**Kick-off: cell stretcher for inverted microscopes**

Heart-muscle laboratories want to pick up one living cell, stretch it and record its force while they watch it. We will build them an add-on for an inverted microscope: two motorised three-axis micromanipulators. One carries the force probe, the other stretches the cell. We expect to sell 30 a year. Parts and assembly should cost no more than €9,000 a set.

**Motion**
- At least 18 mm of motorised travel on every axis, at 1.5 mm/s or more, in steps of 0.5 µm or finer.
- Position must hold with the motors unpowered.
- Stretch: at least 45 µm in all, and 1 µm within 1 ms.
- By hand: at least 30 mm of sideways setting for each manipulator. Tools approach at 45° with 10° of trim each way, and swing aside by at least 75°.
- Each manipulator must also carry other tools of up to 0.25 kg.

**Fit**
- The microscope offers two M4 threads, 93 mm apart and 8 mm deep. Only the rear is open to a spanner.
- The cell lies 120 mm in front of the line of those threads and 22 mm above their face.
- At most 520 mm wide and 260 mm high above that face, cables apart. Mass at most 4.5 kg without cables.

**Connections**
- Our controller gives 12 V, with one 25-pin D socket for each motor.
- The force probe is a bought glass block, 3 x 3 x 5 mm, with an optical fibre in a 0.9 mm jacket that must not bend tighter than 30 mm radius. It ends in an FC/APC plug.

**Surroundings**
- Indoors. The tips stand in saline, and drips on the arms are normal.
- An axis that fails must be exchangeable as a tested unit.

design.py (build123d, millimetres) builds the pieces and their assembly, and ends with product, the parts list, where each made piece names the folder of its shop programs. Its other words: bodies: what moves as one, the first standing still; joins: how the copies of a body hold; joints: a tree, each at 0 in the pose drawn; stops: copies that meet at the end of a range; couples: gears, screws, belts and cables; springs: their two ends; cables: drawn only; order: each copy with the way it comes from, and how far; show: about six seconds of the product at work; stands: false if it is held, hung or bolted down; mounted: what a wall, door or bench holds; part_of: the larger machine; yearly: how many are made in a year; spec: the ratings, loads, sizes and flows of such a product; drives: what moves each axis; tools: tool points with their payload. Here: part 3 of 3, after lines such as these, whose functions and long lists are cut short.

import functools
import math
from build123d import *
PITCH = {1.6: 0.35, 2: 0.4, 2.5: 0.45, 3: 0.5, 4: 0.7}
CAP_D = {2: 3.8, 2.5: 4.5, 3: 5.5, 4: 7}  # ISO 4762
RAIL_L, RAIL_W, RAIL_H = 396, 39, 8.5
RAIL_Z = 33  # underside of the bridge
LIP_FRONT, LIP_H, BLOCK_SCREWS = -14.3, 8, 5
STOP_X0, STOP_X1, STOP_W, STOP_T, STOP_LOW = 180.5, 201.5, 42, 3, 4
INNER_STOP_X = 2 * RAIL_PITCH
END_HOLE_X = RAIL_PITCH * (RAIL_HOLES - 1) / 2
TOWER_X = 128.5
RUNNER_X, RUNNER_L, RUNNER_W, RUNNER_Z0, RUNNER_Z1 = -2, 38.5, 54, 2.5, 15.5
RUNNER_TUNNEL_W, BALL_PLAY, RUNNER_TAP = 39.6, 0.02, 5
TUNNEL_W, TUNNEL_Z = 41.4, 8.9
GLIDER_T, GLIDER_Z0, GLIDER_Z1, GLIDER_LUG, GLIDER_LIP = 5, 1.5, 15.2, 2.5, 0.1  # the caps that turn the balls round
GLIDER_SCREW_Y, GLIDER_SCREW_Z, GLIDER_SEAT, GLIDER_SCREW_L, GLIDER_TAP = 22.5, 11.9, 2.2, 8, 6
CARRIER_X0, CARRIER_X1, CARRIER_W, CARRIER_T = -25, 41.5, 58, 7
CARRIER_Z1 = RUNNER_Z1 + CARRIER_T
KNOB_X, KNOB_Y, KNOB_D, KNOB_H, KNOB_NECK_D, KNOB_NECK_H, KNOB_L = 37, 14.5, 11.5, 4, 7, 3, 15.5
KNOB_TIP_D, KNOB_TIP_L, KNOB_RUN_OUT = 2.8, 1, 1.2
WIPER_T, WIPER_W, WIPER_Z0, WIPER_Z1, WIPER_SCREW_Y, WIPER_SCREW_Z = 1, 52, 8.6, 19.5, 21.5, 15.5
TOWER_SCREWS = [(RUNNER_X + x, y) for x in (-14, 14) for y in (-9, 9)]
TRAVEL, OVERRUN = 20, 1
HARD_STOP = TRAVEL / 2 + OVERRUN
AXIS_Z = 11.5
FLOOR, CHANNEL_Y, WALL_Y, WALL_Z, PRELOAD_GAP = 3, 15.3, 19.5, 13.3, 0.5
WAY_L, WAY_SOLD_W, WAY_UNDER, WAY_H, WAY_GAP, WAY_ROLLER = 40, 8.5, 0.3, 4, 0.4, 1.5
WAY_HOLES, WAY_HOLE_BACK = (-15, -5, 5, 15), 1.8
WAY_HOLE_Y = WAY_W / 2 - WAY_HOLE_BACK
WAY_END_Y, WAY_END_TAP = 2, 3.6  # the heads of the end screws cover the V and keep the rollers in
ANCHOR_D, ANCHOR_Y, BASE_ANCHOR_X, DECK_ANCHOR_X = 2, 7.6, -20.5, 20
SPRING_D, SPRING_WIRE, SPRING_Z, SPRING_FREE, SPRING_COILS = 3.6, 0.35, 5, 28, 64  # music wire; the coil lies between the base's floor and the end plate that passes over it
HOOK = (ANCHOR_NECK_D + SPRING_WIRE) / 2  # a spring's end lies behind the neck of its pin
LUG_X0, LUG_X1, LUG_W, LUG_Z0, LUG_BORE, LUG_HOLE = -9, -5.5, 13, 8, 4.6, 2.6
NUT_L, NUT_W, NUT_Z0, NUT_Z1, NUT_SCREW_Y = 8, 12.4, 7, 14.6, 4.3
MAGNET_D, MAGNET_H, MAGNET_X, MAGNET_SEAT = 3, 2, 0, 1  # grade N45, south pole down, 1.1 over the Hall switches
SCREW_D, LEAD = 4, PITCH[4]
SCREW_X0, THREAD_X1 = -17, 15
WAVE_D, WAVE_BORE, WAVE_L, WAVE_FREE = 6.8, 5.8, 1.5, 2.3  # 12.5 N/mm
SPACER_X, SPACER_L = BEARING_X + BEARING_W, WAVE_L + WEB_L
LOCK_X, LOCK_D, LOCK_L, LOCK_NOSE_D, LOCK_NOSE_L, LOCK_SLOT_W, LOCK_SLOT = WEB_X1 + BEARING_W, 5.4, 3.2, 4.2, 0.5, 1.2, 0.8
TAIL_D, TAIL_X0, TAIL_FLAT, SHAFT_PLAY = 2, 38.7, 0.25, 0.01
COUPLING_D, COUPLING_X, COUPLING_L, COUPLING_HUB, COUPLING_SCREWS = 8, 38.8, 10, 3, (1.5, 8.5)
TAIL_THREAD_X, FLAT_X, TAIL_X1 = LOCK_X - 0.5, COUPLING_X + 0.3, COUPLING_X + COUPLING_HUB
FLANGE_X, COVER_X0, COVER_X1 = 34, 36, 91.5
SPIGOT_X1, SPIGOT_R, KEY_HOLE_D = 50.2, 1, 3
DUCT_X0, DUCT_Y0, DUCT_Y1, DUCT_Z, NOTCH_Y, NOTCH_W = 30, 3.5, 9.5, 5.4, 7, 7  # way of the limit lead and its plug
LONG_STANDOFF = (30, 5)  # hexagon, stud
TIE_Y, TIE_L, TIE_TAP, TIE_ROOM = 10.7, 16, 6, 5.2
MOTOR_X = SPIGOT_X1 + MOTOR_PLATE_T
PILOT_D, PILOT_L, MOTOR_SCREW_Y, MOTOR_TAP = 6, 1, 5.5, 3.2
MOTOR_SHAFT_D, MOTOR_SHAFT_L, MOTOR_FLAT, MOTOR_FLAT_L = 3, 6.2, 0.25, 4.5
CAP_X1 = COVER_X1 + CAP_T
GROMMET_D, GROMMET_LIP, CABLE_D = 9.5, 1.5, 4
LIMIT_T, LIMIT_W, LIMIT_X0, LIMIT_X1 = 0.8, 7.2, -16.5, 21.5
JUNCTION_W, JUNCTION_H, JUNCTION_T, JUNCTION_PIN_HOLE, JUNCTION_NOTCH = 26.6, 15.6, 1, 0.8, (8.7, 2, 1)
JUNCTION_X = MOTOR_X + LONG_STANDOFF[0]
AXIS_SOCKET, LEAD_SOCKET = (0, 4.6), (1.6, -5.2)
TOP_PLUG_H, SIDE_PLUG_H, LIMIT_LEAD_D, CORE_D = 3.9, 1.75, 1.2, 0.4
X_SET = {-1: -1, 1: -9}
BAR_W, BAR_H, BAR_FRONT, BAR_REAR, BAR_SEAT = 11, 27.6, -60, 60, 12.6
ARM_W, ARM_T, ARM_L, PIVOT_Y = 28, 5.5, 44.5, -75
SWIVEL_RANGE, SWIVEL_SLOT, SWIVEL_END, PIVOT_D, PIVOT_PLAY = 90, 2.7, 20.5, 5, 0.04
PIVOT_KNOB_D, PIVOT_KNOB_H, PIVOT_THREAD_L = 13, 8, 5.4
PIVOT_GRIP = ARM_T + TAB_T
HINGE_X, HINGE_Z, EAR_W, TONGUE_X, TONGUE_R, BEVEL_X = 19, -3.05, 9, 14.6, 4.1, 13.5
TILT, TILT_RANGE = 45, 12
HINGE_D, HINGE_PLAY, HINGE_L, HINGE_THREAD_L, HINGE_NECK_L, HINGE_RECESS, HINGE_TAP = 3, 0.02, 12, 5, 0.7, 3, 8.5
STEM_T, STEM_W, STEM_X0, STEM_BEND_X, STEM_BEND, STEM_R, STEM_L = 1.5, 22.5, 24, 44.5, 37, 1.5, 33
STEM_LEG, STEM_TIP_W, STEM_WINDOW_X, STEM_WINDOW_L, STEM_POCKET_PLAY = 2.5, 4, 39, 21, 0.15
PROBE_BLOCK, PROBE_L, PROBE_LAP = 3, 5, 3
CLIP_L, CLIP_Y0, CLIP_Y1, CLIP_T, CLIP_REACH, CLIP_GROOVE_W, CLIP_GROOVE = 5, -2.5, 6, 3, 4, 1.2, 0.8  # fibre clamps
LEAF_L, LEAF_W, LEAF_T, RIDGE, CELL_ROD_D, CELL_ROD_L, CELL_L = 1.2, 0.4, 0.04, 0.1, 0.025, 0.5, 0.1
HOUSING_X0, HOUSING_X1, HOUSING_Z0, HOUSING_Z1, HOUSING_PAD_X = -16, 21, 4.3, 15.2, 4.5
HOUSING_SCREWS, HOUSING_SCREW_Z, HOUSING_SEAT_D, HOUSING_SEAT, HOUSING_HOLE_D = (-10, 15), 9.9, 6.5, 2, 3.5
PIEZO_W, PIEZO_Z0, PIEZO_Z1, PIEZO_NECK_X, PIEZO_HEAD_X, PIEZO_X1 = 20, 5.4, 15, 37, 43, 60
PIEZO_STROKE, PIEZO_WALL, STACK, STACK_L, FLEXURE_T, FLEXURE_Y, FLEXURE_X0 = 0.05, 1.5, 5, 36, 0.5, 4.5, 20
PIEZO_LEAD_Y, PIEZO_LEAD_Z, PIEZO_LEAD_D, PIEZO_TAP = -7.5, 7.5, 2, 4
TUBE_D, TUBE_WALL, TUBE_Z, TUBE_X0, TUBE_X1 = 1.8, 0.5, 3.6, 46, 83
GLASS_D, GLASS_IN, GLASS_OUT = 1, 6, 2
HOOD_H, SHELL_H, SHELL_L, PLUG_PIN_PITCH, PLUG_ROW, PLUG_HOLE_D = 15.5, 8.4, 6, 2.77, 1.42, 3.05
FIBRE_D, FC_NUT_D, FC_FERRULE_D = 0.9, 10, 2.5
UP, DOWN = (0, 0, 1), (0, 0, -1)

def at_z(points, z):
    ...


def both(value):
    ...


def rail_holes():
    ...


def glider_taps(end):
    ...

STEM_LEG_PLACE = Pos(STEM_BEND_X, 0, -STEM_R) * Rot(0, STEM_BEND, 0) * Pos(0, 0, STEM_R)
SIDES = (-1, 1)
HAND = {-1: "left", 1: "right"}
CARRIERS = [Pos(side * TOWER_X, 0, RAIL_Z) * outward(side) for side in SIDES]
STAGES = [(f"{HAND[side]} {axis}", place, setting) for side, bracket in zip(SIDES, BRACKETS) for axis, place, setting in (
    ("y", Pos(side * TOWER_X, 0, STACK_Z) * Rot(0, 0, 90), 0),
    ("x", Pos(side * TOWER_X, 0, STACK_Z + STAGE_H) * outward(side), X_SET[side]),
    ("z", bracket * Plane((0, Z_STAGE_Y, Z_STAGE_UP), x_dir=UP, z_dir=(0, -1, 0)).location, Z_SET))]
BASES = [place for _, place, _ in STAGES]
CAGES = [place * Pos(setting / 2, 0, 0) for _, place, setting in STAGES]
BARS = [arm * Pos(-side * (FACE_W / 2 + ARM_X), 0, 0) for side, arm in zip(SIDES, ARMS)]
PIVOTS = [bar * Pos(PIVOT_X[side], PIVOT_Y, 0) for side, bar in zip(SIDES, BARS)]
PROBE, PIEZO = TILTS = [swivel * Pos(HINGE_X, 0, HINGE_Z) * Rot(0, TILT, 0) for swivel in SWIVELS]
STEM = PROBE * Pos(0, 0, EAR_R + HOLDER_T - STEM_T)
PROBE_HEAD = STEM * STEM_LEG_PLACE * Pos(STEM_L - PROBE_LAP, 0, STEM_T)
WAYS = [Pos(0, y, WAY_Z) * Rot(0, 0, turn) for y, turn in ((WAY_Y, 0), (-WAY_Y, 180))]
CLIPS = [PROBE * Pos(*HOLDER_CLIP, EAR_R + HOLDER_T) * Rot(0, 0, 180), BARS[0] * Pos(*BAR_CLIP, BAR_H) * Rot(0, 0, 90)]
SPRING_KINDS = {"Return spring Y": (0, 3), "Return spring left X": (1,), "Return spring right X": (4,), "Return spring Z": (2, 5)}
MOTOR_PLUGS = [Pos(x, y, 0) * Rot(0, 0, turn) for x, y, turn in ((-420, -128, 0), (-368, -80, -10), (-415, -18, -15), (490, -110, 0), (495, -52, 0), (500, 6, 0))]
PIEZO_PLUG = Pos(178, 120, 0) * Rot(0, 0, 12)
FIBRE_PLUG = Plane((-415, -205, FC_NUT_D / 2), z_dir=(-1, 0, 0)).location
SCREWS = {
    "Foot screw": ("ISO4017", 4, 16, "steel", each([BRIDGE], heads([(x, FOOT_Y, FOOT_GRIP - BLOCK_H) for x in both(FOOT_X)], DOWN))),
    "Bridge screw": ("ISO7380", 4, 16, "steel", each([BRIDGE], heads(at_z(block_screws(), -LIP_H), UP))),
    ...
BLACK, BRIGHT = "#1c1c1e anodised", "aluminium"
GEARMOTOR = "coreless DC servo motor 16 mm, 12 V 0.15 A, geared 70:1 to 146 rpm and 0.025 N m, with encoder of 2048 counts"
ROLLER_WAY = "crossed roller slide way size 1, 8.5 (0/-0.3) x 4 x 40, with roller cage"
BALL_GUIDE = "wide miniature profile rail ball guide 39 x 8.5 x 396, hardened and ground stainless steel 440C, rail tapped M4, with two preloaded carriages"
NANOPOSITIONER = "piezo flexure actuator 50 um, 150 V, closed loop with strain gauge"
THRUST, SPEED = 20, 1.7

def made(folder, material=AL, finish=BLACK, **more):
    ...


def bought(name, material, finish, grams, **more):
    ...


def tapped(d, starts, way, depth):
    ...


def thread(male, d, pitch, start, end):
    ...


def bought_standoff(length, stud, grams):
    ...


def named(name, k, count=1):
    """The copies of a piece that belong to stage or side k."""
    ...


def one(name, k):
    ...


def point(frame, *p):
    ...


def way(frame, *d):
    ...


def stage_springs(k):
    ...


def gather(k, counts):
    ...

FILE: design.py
ON_BASE = {"Stage base": 1, "Fixed rail": 2, "Stop boss": 1, "Base anchor": 2, "Limit board": 1, "Bearing outer ring": 2, "Bearing spring": 1, "Bearing sleeve": 1, "Motor mount": 1, "Motor plate": 1,
           "Gearhead": 1, "Motor": 1, "Encoder": 1, "Long standoff": 4, "Junction board": 1, "Motor cover": 1, "Cover cap": 1, "Grommet": 1, "Front base screw": 2, "Base screw": 2,
           "Fixed rail screw": 8, "Fixed end screw": 4, "Preload screw": 3, "Prong screw": 4, "Board screw": 2, "Boss screw": 2, "Motor screw": 2, "Junction screw": 2, "Tie screw": 2}
ON_DECK = {"Stage carriage": 1, "Moving rail": 2, "End plate": 1, "Carriage anchor": 2, "Drive nut": 1, "Limit magnet": 1, "Moving rail screw": 4, "Moving end screw": 4, "End plate screw": 2, "Nut screw": 2}
ON_SPINDLE = {"Lead screw": 1, "Bearing inner ring": 2, "Bearing spacer": 1, "Lock nut": 1, "Coupling": 1, "Motor shaft": 1, "Coupling screw": 2}
ON_CARRIER = {"Rail carriage": 1, "Glider cap": 2, "Carrier": 1, "Wiper": 1, "Adapter": 1, "Glider screw": 4, "Wiper screw": 2, "Tower screw": 4}
ON_ARM = {"Face plate": 1, "Arm brace": 1, "Arm plate": 1, "Swivel washer": 1, "Swivel knob": 1, "Face screw": 4, "Brace screw": 2, "Bar screw": 3, "Arm screw": 2, "Swivel lock screw": 1}
ARM_BARS = ["Left arm bar-1", "Right arm bar-1"]
TOOLS = [("Probe swivel-1", "Probe plate-1"), ("Piezo swivel-1", "Piezo bar-1")]
UNDER = [body for side in SIDES for body in (f"{HAND[side]} carrier", f"{HAND[side]} y", f"{HAND[side]} x")]  # what each stage's base stands on

bodies = {"bridge": ["Bridge-1"]}
joins, joints, stops, couples, drives, springs = [], [], [], [], [], []

for i, side in enumerate(SIDES):
    hand = HAND[side]
    bodies[f"{hand} carrier"] = gather(i, ON_CARRIER)
    bodies[f"{hand} knob"] = [one("Clamp knob", i)]
    bodies[f"{hand} y"] = []
    bodies[f"{hand} x"] = gather(i, {"Upright bracket": 1, "Bracket screw": 4})
    bodies[f"{hand} z"] = [*gather(i, ON_ARM), ARM_BARS[i]]
    bodies[f"{hand} swivel"] = [TOOLS[i][0], one("Tilt screw", i), one("Tilt washer", i)]
    rail_in = INNER_STOP_X + CAP_D[4] / 2 - (TOWER_X + RUNNER_X - RUNNER_L / 2 - GLIDER_T)
    rail_out = (STOP_X0 if side > 0 else END_HOLE_X - CAP_D[4] / 2) - (TOWER_X + CARRIER_X1 + WIPER_T)
    joints += [
        {"name": f"{hand} rail", "type": "slide", "on": "bridge", "moves": f"{hand} carrier", "at": point(CARRIERS[i], RUNNER_X, 0, RAIL_H), "axis": [side, 0, 0], "range": [rail_in, rail_out],
         "after": {f"{hand} clamp": 180}, "holds_by": [one("Clamp knob", i), "Bridge-1"]},
        {"name": f"{hand} clamp", "type": "screw", "on": f"{hand} carrier", "moves": f"{hand} knob", "at": [side * (TOWER_X + KNOB_X), -KNOB_Y, RAIL_Z + RUNNER_Z1], "axis": [0, 0, 1], "pitch": PITCH[4], "range": [0, 360 * KNOB_L / PITCH[4]], "comes_out": True},
        {"name": f"{hand} swivel", "type": "hinge", "on": f"{hand} z", "moves": f"{hand} swivel", "at": point(PIVOTS[i], 0, 0, ARM_T / 2), "axis": [0, 0, side], "range": [0, SWIVEL_RANGE],
         "holds_by": [one("Swivel washer", i), TOOLS[i][0]]},
        {"name": f"{hand} tilt", "type": "hinge", "on": f"{hand} swivel", "moves": f"{hand} tool", "at": point(TILTS[i], 0, side * (ARM_W - EAR_W) / 2, 0), "axis": way(TILTS[i], 0, 1, 0), "range": list(both(TILT_RANGE)),
         "holds_by": [one("Tilt washer", i), TOOLS[i][1]]}]
    stops += [{"joint": f"{hand} rail", "at": rail_in, "between": [named("Glider cap", i, 2)[0], f"Stop screw-{i + 2}"]},
              {"joint": f"{hand} rail", "at": rail_out, "between": [one("Wiper", i), "Rail stop-1" if side > 0 else "Stop screw-1"]},
              *[{"joint": f"{hand} swivel", "at": at, "between": [TOOLS[i][0], one("Swivel lock screw", i)]} for at in (0, SWIVEL_RANGE)],
              *[{"joint": f"{hand} tilt", "at": at, "between": list(TOOLS[i])} for at in both(TILT_RANGE)]]
bodies["left tool"] = ["Probe plate-1", "Probe holder-1", "Probe stem-1", "Force probe-1", "Peg screw-1", "Holder screw-1", *named("Stem screw", 0, 2), "Fibre clamp-1", "Fibre clamp screw-1"]
bodies["left z"] += ["Fibre clamp-2", "Fibre clamp screw-2"]
bodies["right tool"] = ["Piezo bar-1", "Piezo housing-1", "Piezo frame-1", "Piezo stack-1", *named("Housing screw", 0, 3), *named("Piezo screw", 0, 2)]
bodies["piezo head"] = ["Piezo head-1", "Rod clamp-1", "Rod tube-1", "Cell rod-1", "Rod screw-1", *named("Rod clamp screw", 0, 2)]
joints.append({"name": "piezo", "type": "slide", "on": "right tool", "moves": "piezo head", "at": point(PIEZO, PIEZO_HEAD_X, 0, HOUSING_SCREW_Z), "axis": [0, 1, 0], "range": list(both(PIEZO_STROKE / 2))})
drives.append({"joint": "piezo", "by": ["Piezo stack-1", "Piezo head-1"], "rated": 10, "peak": 30, "speed": 1})
joins += [["Force probe-1", "Probe stem-1", "glue"], ["Cell rod-1", "Rod tube-1", "glue"]]

for k, (name, base, setting) in enumerate(STAGES):
    bodies[UNDER[k]] += gather(k, ON_BASE) + stage_springs(k)
    bodies[name] += gather(k, ON_DECK)
    bodies[f"{name} spindle"] = gather(k, ON_SPINDLE)
    low, high = -HARD_STOP - setting, HARD_STOP - setting
    joints += [{"name": name, "type": "slide", "on": UNDER[k], "moves": name, "at": point(base, 0, 0, AXIS_Z), "axis": way(base, 1, 0, 0), "range": [low + OVERRUN, high - OVERRUN]},
               {"name": f"{name} screw", "type": "hinge", "on": UNDER[k], "moves": f"{name} spindle", "at": point(base, SPACER_X + SPACER_L / 2, 0, AXIS_Z), "axis": way(base, 1, 0, 0)}]
    stops += [{"joint": name, "at": low, "between": [one("Stage carriage", k), one("Stop boss", k)]}, {"joint": name, "at": high, "between": [one("Stage carriage", k), one("Bearing sleeve", k)]}]
    couples.append({"follows": f"{name} screw", "drive": name, "ratio": -360 / LEAD, "between": [one("Lead screw", k), one("Drive nut", k)]})
    for cage, rail, way_place, wall in zip(named("Roller cage", k, 2), named("Moving rail", k, 2), WAYS, ("datum", "preload")):  # a cage rolls at half its carriage's speed
        rolls = f"{wall} roller cage of {name}"
        bodies[rolls] = [cage]
        joints.append({"name": rolls, "type": "slide", "on": UNDER[k], "moves": rolls, "at": point(CAGES[k] * way_place, 0, 0, WAY_H / 2), "axis": way(base, 1, 0, 0), "range": [low / 2, high / 2]})
        couples.append({"follows": rolls, "drive": name, "ratio": 0.5, "between": [cage, rail], "friction": True})
    drives.append({"joint": name, "by": [one("Motor", k), one("Motor shaft", k)], "rated": THRUST, "peak": 30, "speed": SPEED})
    joins += [[one("Bearing sleeve", k), one("Motor mount", k), "glue"], [one("Limit magnet", k), one("Drive nut", k), "glue"], [one("Junction board", k), one("Encoder", k), "solder"],
              [named("Bearing outer ring", k, 2)[1], one("Bearing sleeve", k), "glue"],
              *[[pin, one("Stage base", k), "press"] for pin in named("Base anchor", k, 2)], *[[pin, one("Stage carriage", k), "press"] for pin in named("Carriage anchor", k, 2)]]
    springs += [{"copy": copy, "from": [UNDER[k], point(base, BASE_ANCHOR_X - HOOK, y, SPRING_Z)], "to": [name, point(base, DECK_ANCHOR_X + setting + HOOK, y, SPRING_Z)]}
                for copy, y in zip(stage_springs(k), both(ANCHOR_Y))]


# ---- Order of assembly
def put(names, frame=None, direction=None, travel=25):
    step = {"put": names if isinstance(names, list) else [names]}
    return {**step, "from": way(frame, *direction), "travel": travel} if direction else step


def build_stage(k):
    """The groups that make a finished, tested stage on the bench, and the steps that bolt it on."""
    name, base, setting = STAGES[k]
    front, rear = (-1, 0, 0), (1, 0, 0)

    def add(piece, direction=None, travel=25, count=1):
        return put(named(piece, k, count), base, direction, travel)

    def run_to(end):
        """The carriage runs to one end of its travel."""
        shift = Vector(way(base, 1, 0, 0)) * (end * TRAVEL / 2 - setting)
        return {"aside": {**{copy: list(shift) for copy in gather(k, ON_DECK) + stage_springs(k)}, **{cage: list(shift / 2) for cage in named("Roller cage", k, 2)}}}

    bearings = [put(list(rings), base, rear, 18) for rings in zip(named("Bearing inner ring", k, 2), named("Bearing outer ring", k, 2))]
    rail_screws, fixed_ends, moving_ends = named("Fixed rail screw", k, 8), named("Fixed end screw", k, 4), named("Moving end screw", k, 4)
    front_ends, rear_ends = [fixed_ends[0], fixed_ends[3], moving_ends[1], moving_ends[2]], [fixed_ends[1], fixed_ends[2], moving_ends[0], moving_ends[3]]
    return [
        {"group": f"{name} motor", "steps": [put([one(part, k) for part in ("Gearhead", "Motor", "Encoder", "Motor shaft")]), add("Motor plate", front, 12), add("Motor screw", front, 8, 2)]},
        {"group": f"{name} cap", "steps": [add("Cover cap"), add("Grommet", rear, 6)]},
        {"group": f"{name} nut", "steps": [add("Drive nut"), add("Limit magnet", DOWN, 4)]},
        # The rear bearing is slid home by its outer ring, and its retaining compound cures before the screw goes in
        {"group": f"{name} sleeve", "steps": [add("Bearing sleeve"), bearings[1]]},
        # All of this slides together. The lock nut is tightened with a forked driver, and gets thread locker; the drive nut is run on by hand
        {"group": f"{name} drive", "steps": [
            add("Lead screw"), bearings[0], add("Bearing spacer", rear, 15), add("Bearing spring", rear, 15), put(f"@{name} sleeve", base, rear, 20), add("Lock nut", rear, 12),
            add("Motor mount", rear, 38), put(f"@{name} nut", base, front, 22 + setting)]},
        {"group": f"{name} carriage", "steps": [add("Stage carriage"), add("Carriage anchor", DOWN, 14, 2), add("Moving rail", DOWN, 10, 2), add("Moving rail screw", UP, 12, 4)]},
        {"group": f"{name} stage", "steps": [
            add("Stage base"), add("Base anchor", UP, 8, 2), add("Limit board", UP, 14), add("Board screw", UP, 14, 2), add("Fixed rail", UP, 10, 2),
            # The datum rail is screwed tight; the other hangs on two slack screws
            put([rail_screws[0], *rail_screws[3:]], base, DOWN, 14), put(f"@{name} carriage", base, UP, 20), add("Roller cage", front, 48, 2),
            put(front_ends, base, front, 16), put(rear_ends, base, rear, 16),
            # The base's floor bows under the preload unless it is held flat. So the base is screwed to a ground bench plate by its own four holes, as it will stand in the tower;
            # the preload is set there (0.008 N m a set screw), that rail's four screws are tightened through holes in the plate, and the stage is taken off again
            add("Preload screw", (0, -1, 0), 5, 3), put(rail_screws[1:3], base, DOWN, 14),
            # With the carriage pushed out at the rear, the pins at both ends of the springs stand free. The limit lead is plugged in while the rear is open
            put(stage_springs(k), base, rear, 56), put(f"@{name} drive", base, rear, 55), add("Prong screw", DOWN, 10, 4),
            # The nut's screws are tightened with the carriage next to the bearings, where the lead screw is stiffest
            add("Nut screw", front, 32, 2), add("Stop boss", front, 20), add("Boss screw", front, 9, 2), add("End plate", UP, 16), add("End plate screw", front, 8, 2),
            add("Coupling", rear, 14), put(f"@{name} motor", base, rear, 10), add("Long standoff", rear, 40, 4), add("Coupling screw", UP, 10, 2), add("Junction board", rear, 5), add("Junction screw", rear, 6, 2),
            # The limit lead is plugged in before the cover goes on, the axis cable through the cover's open end
            add("Motor cover", rear, 58), put(f"@{name} cap", base, rear, 8), add("Tie screw", rear, TIE_L + 2, 2)]},
    ], [put(f"@{name} stage", base, UP), {**add("Front base screw", UP, 26, 2), **run_to(1)}, {**add("Base screw", UP, 26, 2), **run_to(-1)}]


def build_side(i):
    side, hand, world = SIDES[i], HAND[SIDES[i]], Location()
    (y_parts, y_steps), (x_parts, x_steps), (z_parts, z_steps) = [build_stage(3 * i + j) for j in range(3)]

    def add(piece, direction=None, travel=25, count=1):
        return put(named(piece, i, count), world, direction, travel)

    return [
        add("Carrier", UP), add("Adapter", UP), add("Tower screw", UP, 22, 4), add("Wiper", (side, 0, 0), 5), add("Wiper screw", (side, 0, 0), 9, 2), add("Clamp knob", UP, 20),
        *y_parts, *y_steps, *x_parts, *x_steps, *z_parts,
        {"group": f"{hand} upright", "steps": [add("Upright bracket"), *z_steps]},
        put(f"@{hand} upright", world, UP), add("Bracket screw", UP, 70, 4),
        {"group": f"{hand} arm", "steps": [
            add("Face plate"), add("Arm brace", (0, -1, 0)), add("Brace screw", (0, -1, 0), 32, 2), put(ARM_BARS[i], world, (-side, 0, 0)), add("Bar screw", (-side, 0, 0), 20, 3),
            add("Arm plate", DOWN), add("Arm screw", UP, 36, 2)]},
        put(f"@{hand} arm", world, (0, -1, 0), 70), add("Face screw", (0, -1, 0), 22, 4),
        put(TOOLS[i][0], world, UP), add("Swivel washer", UP, 8), add("Swivel knob", UP, 14), add("Swivel lock screw", UP, 14)]


WORLD = Location()
order = [
    put("Mounting block-1"), put(named("Foot screw", 0, 2), WORLD, UP, 36), put(["Bridge-1", *named("Rail carriage", 0, 2), *named("Glider cap", 0, 4), *named("Glider screw", 0, 8)], WORLD, UP),
    put(named("Bridge screw", 0, BLOCK_SCREWS), WORLD, DOWN, 20),
    put(named("Stop screw", 0, 3), WORLD, UP, 10), put("Rail stop-1", WORLD, UP, 10), put(named("Rail stop screw", 0, 2), WORLD, UP, 14),
    *build_side(0), *build_side(1),
    put("Probe plate-1", PROBE, (1, 0, 0), 12), put("Tilt washer-1", PROBE, (0, -1, 0), 5), put("Tilt screw-1", PROBE, (0, -1, 0), 20),
    {"group": "probe", "steps": [put("Probe holder-1"), put("Probe stem-1", PROBE, UP, 6), put(named("Stem screw", 0, 2), PROBE, UP, 8)]},
    put("@probe", PROBE, UP, 8), put("Holder screw-1", PROBE, UP, 10), put("Peg screw-1", PROBE, (0, -1, 0), 12),
    {"group": "piezo", "steps": [
        put(["Piezo frame-1", "Piezo stack-1", "Piezo head-1"]), put("Piezo housing-1", PIEZO, DOWN, 14), put(named("Piezo screw", 0, 2), PIEZO, (0, 1, 0), 10),
        put("Rod clamp-1", PIEZO, DOWN, 8), put(named("Rod clamp screw", 0, 2), PIEZO, UP, 18), put("Piezo bar-1", PIEZO, DOWN, 10), put(named("Housing screw", 0, 3), PIEZO, DOWN, 14)]},
    put("@piezo", PIEZO, (0, 1, 0), 32), put("Tilt washer-2", PIEZO, (0, 1, 0), 5), put("Tilt screw-2", PIEZO, (0, 1, 0), 20), put("Rod tube-1", PIEZO, (1, 0, 0), 16), put("Rod screw-1", PIEZO, DOWN, 8),
    put("Cell rod-1", PIEZO, (1, 0, 0), 8), put("Force probe-1", PROBE_HEAD, UP, 5),
    *[put(one(piece, k), clip, UP, 10) for k, clip in enumerate(CLIPS) for piece in ("Fibre clamp", "Fibre clamp screw")],
    *[put([one("Motor plug hood", k), one("Motor plug", k)], WORLD, UP) for k in range(len(STAGES))], put(["Piezo plug hood-1", "Piezo plug-1", "Piezo plug boot-1"], WORLD, UP), put("Fibre plug-1", WORLD, UP)]

# ---- Electrics. The controller, piezo amplifier and interferometer stand in their own boxes; the leads end at their plugs.
# Motor rail: 12 V, 0.15 A a motor, from one driver of the controller through pins 1 and 2 of that axis's 25-pin plug, its 4 mm cable and that cable's keyed 8-way plug on the junction board.
# Logic rail: 5 V, 25 mA an axis, through the same cable to the encoder (A, B) and, by the thin lead with a keyed 4-way plug at each end, to the two Hall limit switches; all four signals return to the controller.
# Piezo rail: 0 to 150 V, 20 mA, and the strain gauge's bridge, through the 9-pin plug and the white lead. Force probe: 1550 nm through the fibre, no current.
# The fuses and current limits are in those boxes, and the shields are earthed there; the piezo's shield earths its frame. The stages carry 12 V at most.
# A limit switch stops its driver in that direction, and each driver's current limit holds the thrust to the drive's peak, half of what the motor can give.
# No brakes: the screws lock themselves. The hand controller's buttons are hold-to-run, and its switch cuts the motor rail.
def lay(d, finish, stations):
    """A cable through (body, point) or (body, point, direction); where no direction is given it runs on smoothly."""
    spots = [Vector(s[1]) for s in stations]
    through = []
    for k, s in enumerate(stations):
        heading = Vector(s[2]) if len(s) > 2 else (spots[k] - spots[k - 1]).normalized() + (spots[k + 1] - spots[k]).normalized()
        if spots[k].Z <= CABLE_D / 2:  # it lies on the floor
            heading = Vector(heading.X, heading.Y, 0)
        through.append([s[0], list(spots[k]), list(heading.normalized())])
    return {"d": d, "finish": finish, "through": through}


def fixed(body, frame, p, heading=(1, 0, 0)):
    return body, point(frame, *p), way(frame, *heading)


def over(body, *points):
    return [(body, p) for p in points]


def hank(x, y, radius, lean, start, sweep, drift):
    """Spare length, wound in a loop that leans on the floor."""
    steps = abs(sweep) // 60
    rise, run = math.sin(math.radians(lean)), math.cos(math.radians(lean))
    turns = [(math.radians(start + sweep * k / steps), drift * k / steps) for k in range(steps + 1)]
    return [(x + radius * math.cos(a) + shift, y + radius * run * math.sin(a), CABLE_D / 2 + radius * rise * (1 + math.sin(a))) for a, shift in turns]


def into(plug):
    return [fixed("bridge", plug, (x, 0, HOOD_H / 2)) for x in (-4, 14)]


SHEATH_D = 10
SHEATH = [(-262, -98, 5), (-275, -130, 8), (-297, -160, 12), (-325, -182, 10)]
SHEATH_LAY = [(-2, 0, -1), (2, 0, -1), (0, 0, 2.2), (0, 0, -3.5)]


def sheathed(k):
    return [tuple(Vector(p) + Vector(SHEATH_LAY[k])) for p in SHEATH]


# For each stage: the points that move with its motor, then those that lie still
MOTOR_RUNS = [
    ([(-140, 122, 78), (-185, 112, 90)], [(-228, 62, 86), (-236, 30, 62), (-236, -5, 32), (-248, -55, 10), *sheathed(0), *hank(-375, -165, 38, 35, -70, -420, -8), (-440, -150, 12)]),
    ([(-241, 13, 97), (-232, 34, 95)], [(-208, 42, 62), (-192, 62, 22), (-196, 115, 2), (-228, 165, 2), (-272, 118, 2), (-290, 10, 2), (-276, -45, 6), (-260, -72, 5), *sheathed(1), *hank(-372, -168, 30, 50, -70, -420, -10), (-410, -132, 26), (-398, -98, 14)]),
    ([(-143, -12, 254), (-168, -5, 241), (-198, 5, 210), (-219, 18, 176)], [(-222, 48, 118), (-200, 62, 88), (-180, 78, 48), (-160, 108, 10), (-178, 140, 6), (-225, 122, 6), (-272, 85, 6), (-280, 15, 6), (-258, -50, 9), *sheathed(2),
                                                                            *hank(-380, -160, 44, 28, -70, -420, -6), (-462, -130, 8), (-470, -60, 2), (-445, -22, 5)]),
    ([(140, 120, 72), (172, 124, 64)], [(192, 116, 44), (204, 142, 24), (232, 178, 5), (285, 180, 5), (330, 125, 2), (378, 80, 2), (400, 10, 2), *hank(412, -45, 42, 40, 190, 420, 8), (455, -95, 4)]),
    ([(238, 18, 94), (222, 42, 97)], [(203, 60, 86), (205, 72, 62), (238, 76, 50), (274, 84, 14), (322, 140, 2), (385, 140, 2), (412, 70, 2), (396, 5, 10), *hank(420, -40, 34, 55, 190, 420, 8), (465, -55, 6)]),
    ([(125, 3, 253), (136, 28, 238), (152, 52, 180)], [(182, 72, 110), (203, 88, 58), (250, 94, 20), (318, 100, 6), (372, 122, 6), (424, 95, 6), (416, 25, 30), *hank(432, -25, 52, 60, 190, 420, 6), (470, -12, 8)])]

cables = [lay(SHEATH_D, "black plastic", [("bridge", SHEATH[0], Vector(SHEATH[1]) - SHEATH[0]), *over("bridge", *SHEATH[1:-1]), ("bridge", SHEATH[-1], Vector(SHEATH[-1]) - SHEATH[-2])])]
for k, (carried, lying) in enumerate(MOTOR_RUNS):
    body, base, low, plug_x, jacket_x = UNDER[k], BASES[k], DUCT_Z - LIMIT_LEAD_D, JUNCTION_X + JUNCTION_T + TOP_PLUG_H, COVER_X1 - GROMMET_LIP
    cables.append(lay(CABLE_D, "black rubber", [*[fixed(body, base, (x, 0, AXIS_Z)) for x in (jacket_x, CAP_X1 + GROMMET_LIP + 1)], *over(body, *carried), *over("bridge", *lying), *into(MOTOR_PLUGS[k])]))
    # The cable's eight cores, side by side, lie in a slack loop between their plug and the end of the jacket
    cables.append(lay(CORE_D, "grey plastic", [
        fixed(body, base, (plug_x, AXIS_SOCKET[0], AXIS_Z + AXIS_SOCKET[1])), *over(body, *[point(base, plug_x + x, y, AXIS_Z + z) for x, y, z in ((2, -3, 5), (1.5, -7, 3), (-1, -6, 0), (-1, -2, -0.5))]),
        fixed(body, base, (jacket_x, 0, AXIS_Z))]))
    cables.append(lay(LIMIT_LEAD_D, "grey plastic", [
        *[fixed(body, base, p) for p in ((LIMIT_X1, 0, FLOOR + LIMIT_T + SIDE_PLUG_H / 2), (COVER_X0 + 1, 0, low), (SPIGOT_X1 - 1, NOTCH_Y + 0.5, low), (MOTOR_X + 3, NOTCH_Y + 0.5, low), (plug_x - 2, DUCT_Y1 + 0.5, low))],
        *over(body, point(base, plug_x + 2.3, DUCT_Y1 - 4, low + 1)), fixed(body, base, (plug_x - 1, LEAD_SOCKET[0], AXIS_Z + LEAD_SOCKET[1]), (-1, 0, 0))]))
cables.append(lay(PIEZO_LEAD_D, "white plastic", [
    *[fixed("right tool", PIEZO, (x, PIEZO_LEAD_Y, PIEZO_LEAD_Z), (-1, 0, 0)) for x in (HOUSING_X0 + PIEZO_TAP, HOUSING_X0)],
    *over("right z", (88, -101.5, 121), (101, -100, 115), (108, -102, 101), (106, -104, 82), (99, -104, 61)),
    *over("bridge", (92, -92, 40), (89, -40, 20), (92, -5, 6), (130, 45, 1), (190, 88, 1), (250, 135, 1), (255, 200, 1), (195, 215, 1), (150, 170, 1), (160, 110, 3), (215, 92, 3), (245, 150, 3), (215, 200, 3), (160, 190, 3), (143, 145, 5), (156, 120, 7)),
    *into(PIEZO_PLUG)]))
# The jacketed fibre bends to a radius of 30 or more. It is bonded on the stem's tip, rounds the stem's bend in its window, and is clamped on the holder and on the arm bar's tail,
# with an arch of 185 between the clamps for swivel and tilt. It runs to the interferometer by itself, apart from the motor cables
cables.append(lay(FIBRE_D, "white plastic", [
    fixed("left tool", PROBE_HEAD, (0, 0, FIBRE_D), (-1, 0, 0)), *over("left tool", *[point(STEM * STEM_LEG_PLACE, x, y, STEM_T + z) for x, y, z in ((10, 0.5, 1.8), (1, 1, 0))], point(STEM, STEM_WINDOW_X, 1.5, STEM_T + 0.6)),
    *[fixed("left tool", CLIPS[0], (x, CLIP_REACH, FIBRE_D / 2)) for x in both(CLIP_L / 2)],
    *over("left z", *[point(BARS[0], *p) for p in ((29.4, -74, 10), (14, -67, 31), (4, -49, 46), (0, -24, 51), (-1, 3, 45), (-2, 26, 33))]),
    *[fixed("left z", CLIPS[1], (x, CLIP_REACH, FIBRE_D / 2)) for x in both(CLIP_L / 2 + 1)], *over("left z", point(BARS[0], -2, BAR_REAR + 25, BAR_H - 5)),
    *over("bridge", (-100, 90, 85), (-108, 140, 25), (-140, 178, 1), (-235, 190, 1), (-305, 130, 1), (-318, 10, 1), (-300, -60, 1), (-290, -105, 1), (-296, -150, 1), (-318, -188, 1), (-360, -205, 2)),
    *[fixed("bridge", FIBRE_PLUG, (0, 0, z), UP) for z in (-5, 2)]]))

way_threads = [*tapped(2, [(x, WAY_HOLE_Y, 0) for x in WAY_HOLES], UP, WAY_H), *[hole for end in both(1) for hole in tapped(1.6, [(end * WAY_L / 2, WAY_END_Y, WAY_H / 2)], (-end, 0, 0), WAY_END_TAP)]]
pieces = {
    "Bridge": bought(BALL_GUIDE, "hardened stainless steel", "ground steel", 980, threads=tapped(4, at_z(rail_holes(), 0), UP, RAIL_H)),
    "Mounting block": made("mounting_block"),
    "Rail stop": made("rail_stop"),
    "Rail carriage": bought(BALL_GUIDE, "hardened stainless steel", "ground steel", 125, threads=[
        *tapped(3, [(x - RUNNER_X, y, RUNNER_Z1) for x, y in TOWER_SCREWS], DOWN, RUNNER_TAP), *[hole for end in both(1) for hole in tapped(2, glider_taps(end), (-end, 0, 0), GLIDER_TAP)]]),
    "Glider cap": bought(BALL_GUIDE, "acetal (POM)", "black plastic", 3.5),
    "Carrier": made("carrier", threads=tapped(4, [(KNOB_X, y, CARRIER_Z1) for y in both(KNOB_Y)], DOWN, CARRIER_Z1 - TUNNEL_Z)),
    "Wiper": made("wiper", "acetal (POM)", "white plastic"),
    "Clamp knob": made("clamp_knob", "stainless steel 303", "stainless steel", threads=[thread(True, 4, PITCH[4], (0, 0, KNOB_TIP_L - KNOB_L), (0, 0, -KNOB_RUN_OUT))]),
    "Adapter": made("adapter"),
    "Stage base": made("stage_base"),
    "Stage carriage": made("stage_carriage"),
    "Fixed rail": bought(ROLLER_WAY, "bearing steel", "ground steel", 4.5, threads=way_threads),
    "Moving rail": bought(ROLLER_WAY, "bearing steel", "ground steel", 4.5, threads=way_threads),
    "Roller cage": bought(ROLLER_WAY, "bearing steel", "steel", 0.25),
    "End plate": made("end_plate", finish=BRIGHT),
    "Stop boss": made("stop_boss", finish=BRIGHT),
    "Base anchor": bought("grooved spring anchor pin DIN 1469, 2 x 6", "stainless steel", "steel", 0.15),
    "Carriage anchor": bought("grooved spring anchor pin DIN 1469, 2 x 16", "stainless steel", "steel", 0.4),
    **{name: made(name.lower().replace(" ", "_"), "spring steel", "steel") for name in SPRING_KINDS},
    "Limit board": made("limit_board", "FR4", "green plastic"),
    "Junction board": made("junction_board", "FR4", "green plastic"),
    "Drive nut": made("drive_nut", "phosphor bronze", "bronze", threads=tapped(SCREW_D, [(LUG_X1, 0, AXIS_Z)], (1, 0, 0), NUT_L)),
    "Limit magnet": {"bought": f"MAGNET {MAGNET_D}x{MAGNET_H}", "material": "neodymium N45", "finish": "nickel"},
    "Lead screw": made("lead_screw", "stainless steel 303", "stainless steel",
                       threads=[thread(True, SCREW_D, LEAD, (0, 0, SCREW_X0), (0, 0, THREAD_X1)), thread(True, 3, PITCH[3], (0, 0, TAIL_THREAD_X), (0, 0, TAIL_X0))]),
    "Bearing inner ring": {"bought": "BEARING 683"},
    "Bearing outer ring": {"bought": "BEARING 683"},
    "Bearing spacer": made("bearing_spacer", "stainless steel 303", "stainless steel"),
    "Bearing spring": bought(f"crest-to-crest wave spring for bearing 683, {WAVE_D} x {WAVE_BORE}, free height {WAVE_FREE}, 10 N at {WAVE_L}", "spring steel", "steel", 0.08),
    "Lock nut": made("lock_nut", "brass C360", "brass", threads=tapped(3, [(0, 0, 0)], UP, LOCK_L)),
    "Bearing sleeve": made("bearing_sleeve", "stainless steel 303", "stainless steel"),
    "Motor mount": made("motor_mount", finish=BRIGHT),
    "Coupling": bought("flexible slit coupling 8 x 10, bores 2 and 3, 0.1 N m", "aluminium 7075", "aluminium", 1.1,
                       threads=[thread(False, 2, PITCH[2], (0, COUPLING_D / 2, z), (0, bore / 2, z)) for z, bore in zip(COUPLING_SCREWS, (TAIL_D, MOTOR_SHAFT_D))]),
    "Motor plate": made("motor_plate", finish=BRIGHT),
    "Gearhead": bought(GEARMOTOR, "steel", "steel", 9, threads=tapped(2, [(x, 0, 0) for x in both(MOTOR_SCREW_Y)], UP, MOTOR_TAP)),
    "Motor": bought(GEARMOTOR, "steel", "nickel", 13),
    "Encoder": bought(GEARMOTOR, "plastic and brass", "black plastic", 1),
    "Motor shaft": bought(GEARMOTOR, "steel", "steel", 0.7),
    "Long standoff": bought_standoff(*LONG_STANDOFF, 3.5),
    "Motor cover": made("motor_cover", "aluminium 6063-T6", BRIGHT),
    "Cover cap": made("cover_cap", finish=BRIGHT),
    "Grommet": bought("snap-in strain relief grommet, moulded on the 4 mm cable, for an 8 x 6 slot in a 1.5 mm panel", "rubber", "black rubber", 0.2),
    "Upright bracket": made("upright_bracket"),
    "Face plate": made("face_plate"),
    "Arm brace": made("arm_brace"),
    "Left arm bar": made("left_arm_bar"),
    "Right arm bar": made("right_arm_bar"),
    "Arm plate": made("arm_plate", threads=tapped(4, [(0, 0, 0)], DOWN, ARM_T)),
    "Swivel knob": made("swivel_knob", "stainless steel 316", "stainless steel", threads=[thread(True, 4, PITCH[4], (0, 0, -PIVOT_GRIP - PIVOT_THREAD_L), (0, 0, -PIVOT_GRIP - 1))]),
    "Swivel washer": made("swivel_washer", "stainless steel 304", "stainless steel"),
    "Probe swivel": made("probe_swivel"),
    "Piezo swivel": made("piezo_swivel"),
    "Tilt washer": {"bought": "DIN137 M3", "material": "stainless steel 316", "finish": "stainless steel"},
    "Tilt screw": bought(f"shoulder screw {HINGE_D} x {HINGE_L}, M2.5, stainless steel 316", "stainless steel 316", "stainless steel", 1.1,
                         threads=[thread(True, 2.5, PITCH[2.5], (0, 0, -HINGE_L - HINGE_NECK_L), (0, 0, -HINGE_L - HINGE_THREAD_L))]),
    "Probe plate": made("probe_plate"),
    "Probe holder": made("probe_holder"),
    "Probe stem": made("probe_stem", "stainless steel 316", "dark grey steel"),
    "Force probe": bought("fibre-optic cantilever force sensor, 3 x 3 glass block, 1.9 N/m, with 25 um cell rod", "glass", "clear", 0.1),
    "Fibre clamp": made("fibre_clamp", "acetal (POM)", "black plastic"),
    "Piezo bar": made("piezo_bar"),
    "Piezo housing": made("piezo_housing", finish=BRIGHT),
    "Piezo frame": bought(NANOPOSITIONER, "aluminium", "grey aluminium", 24, threads=tapped(3, [(x, PIEZO_W / 2, HOUSING_SCREW_Z) for x in HOUSING_SCREWS], (0, -1, 0), PIEZO_TAP + 1)),
    "Piezo stack": bought(NANOPOSITIONER, "PZT ceramic", "green plastic", 7),
    "Piezo head": bought(NANOPOSITIONER, "aluminium", "grey aluminium", 9),
    "Rod clamp": made("rod_clamp"),
    "Rod tube": made("rod_tube", "stainless steel 316", "blackened steel"),
    "Cell rod": bought("glass cell rod 25 um, drawn from 1 mm capillary", "glass", "clear", 0.01),
    "Motor plug hood": bought("D-sub plug 25-pin with plastic hood", "ABS", "black plastic", 14),
    "Motor plug": bought("D-sub plug 25-pin with plastic hood", "steel", "nickel", 11),
    "Piezo plug hood": bought("D-sub plug 9-pin with metal hood", "zinc", "nickel", 28),
    "Piezo plug": bought("D-sub plug 9-pin with metal hood", "steel", "nickel", 6),
    "Piezo plug boot": bought("D-sub plug 9-pin with metal hood", "rubber", "black rubber", 0.1),
    "Fibre plug": bought("FC/APC fibre connector", "brass", "nickel", 6),
    **{name: {"bought": f"{standard} M{d}x{length}", "finish": finish, **({"material": "stainless steel 316"} if finish == "stainless steel" else {})}
       for name, (standard, d, length, finish, _) in SCREWS.items()},
}
pieces["Foot screw"]["hosted"] = True
pieces["Glider screw"] = bought(BALL_GUIDE, "steel", "steel", 0.3, threads=[thread(True, 2, PITCH[2], (0, 0, 0), (0, 0, -GLIDER_SCREW_L))])  # the guide comes with its caps on

# The rods' tips, and how far the piezo's stands from holding one end of a cell while the probe's holds the other
PROBE_TIP = point(PROBE_HEAD, PROBE_L + CELL_ROD_L, PROBE_BLOCK / 2 + RIDGE + LEAF_T / 2, PROBE_BLOCK - LEAF_W / 2)
PIEZO_TIP = point(PIEZO, TUBE_X1 + GLASS_OUT + CELL_ROD_L, 0, TUBE_Z)
APART = Vector(PIEZO_TIP) - Vector(PROBE_TIP) - Vector(0, CELL_L, 0)
SLIDE_IN, DIP = 11.8, 4

product = {
    "name": "Cardiomyocyte stretcher with two motorised three-axis micromanipulators",
    "yearly": 30,
    "pieces": pieces,
    "bodies": bodies,
    "joins": joins,
    "joints": joints,
    "stops": stops,
    "couples": couples,
    "drives": drives,
    "springs": springs,
    "cables": cables,
    "order": order,
    # A cell weighs nothing; the payload is what each Z carriage may carry in other tools
    "tools": [{"on": "Probe stem-1", "at": PROBE_TIP, "payload_kg": 0.25}, {"on": "Rod clamp-1", "at": PIEZO_TIP, "payload_kg": 0.25}],
    "show": [
        {"move": {"left clamp": 180, "right clamp": 180}, "seconds": 0.3},
        {"move": {"left rail": -SLIDE_IN, "right rail": -SLIDE_IN}, "seconds": 0.8},
        {"move": {"left clamp": 0, "right clamp": 0}, "seconds": 0.3},
        {"move": {"left y": 8, "right y": -8, "right x": 6}, "seconds": 0.9},
        {"move": {"left y": APART.Y, "right y": 0, "right z": -APART.Z}, "seconds": 0.9},
        {"move": {"left x": 2 * SLIDE_IN - APART.X, "right x": 0, "left z": -DIP, "right z": -APART.Z - DIP}, "seconds": 0.8},
        {"move": {"left z": 0, "right z": -APART.Z}, "seconds": 0.6},
        {"move": {"piezo": PIEZO_STROKE / 2}, "seconds": 0.3},
        {"move": {"piezo": -PIEZO_STROKE / 2}, "seconds": 0.3},
        {"move": {"piezo": 0, "left z": -DIP, "right z": -APART.Z - DIP}, "seconds": 0.4},
        {"move": {"left x": TRAVEL / 2 - X_SET[-1], "right x": TRAVEL / 2 - X_SET[1]}, "seconds": 0.9}],
    "stands": False,
    "mounted": ["Mounting block-1"],
    "part_of": "inverted microscope",
    "spec": {"grams": 4060, "volts": 12},  # the motor rail's volts; the mass is an estimate with the plugs and without cables
}
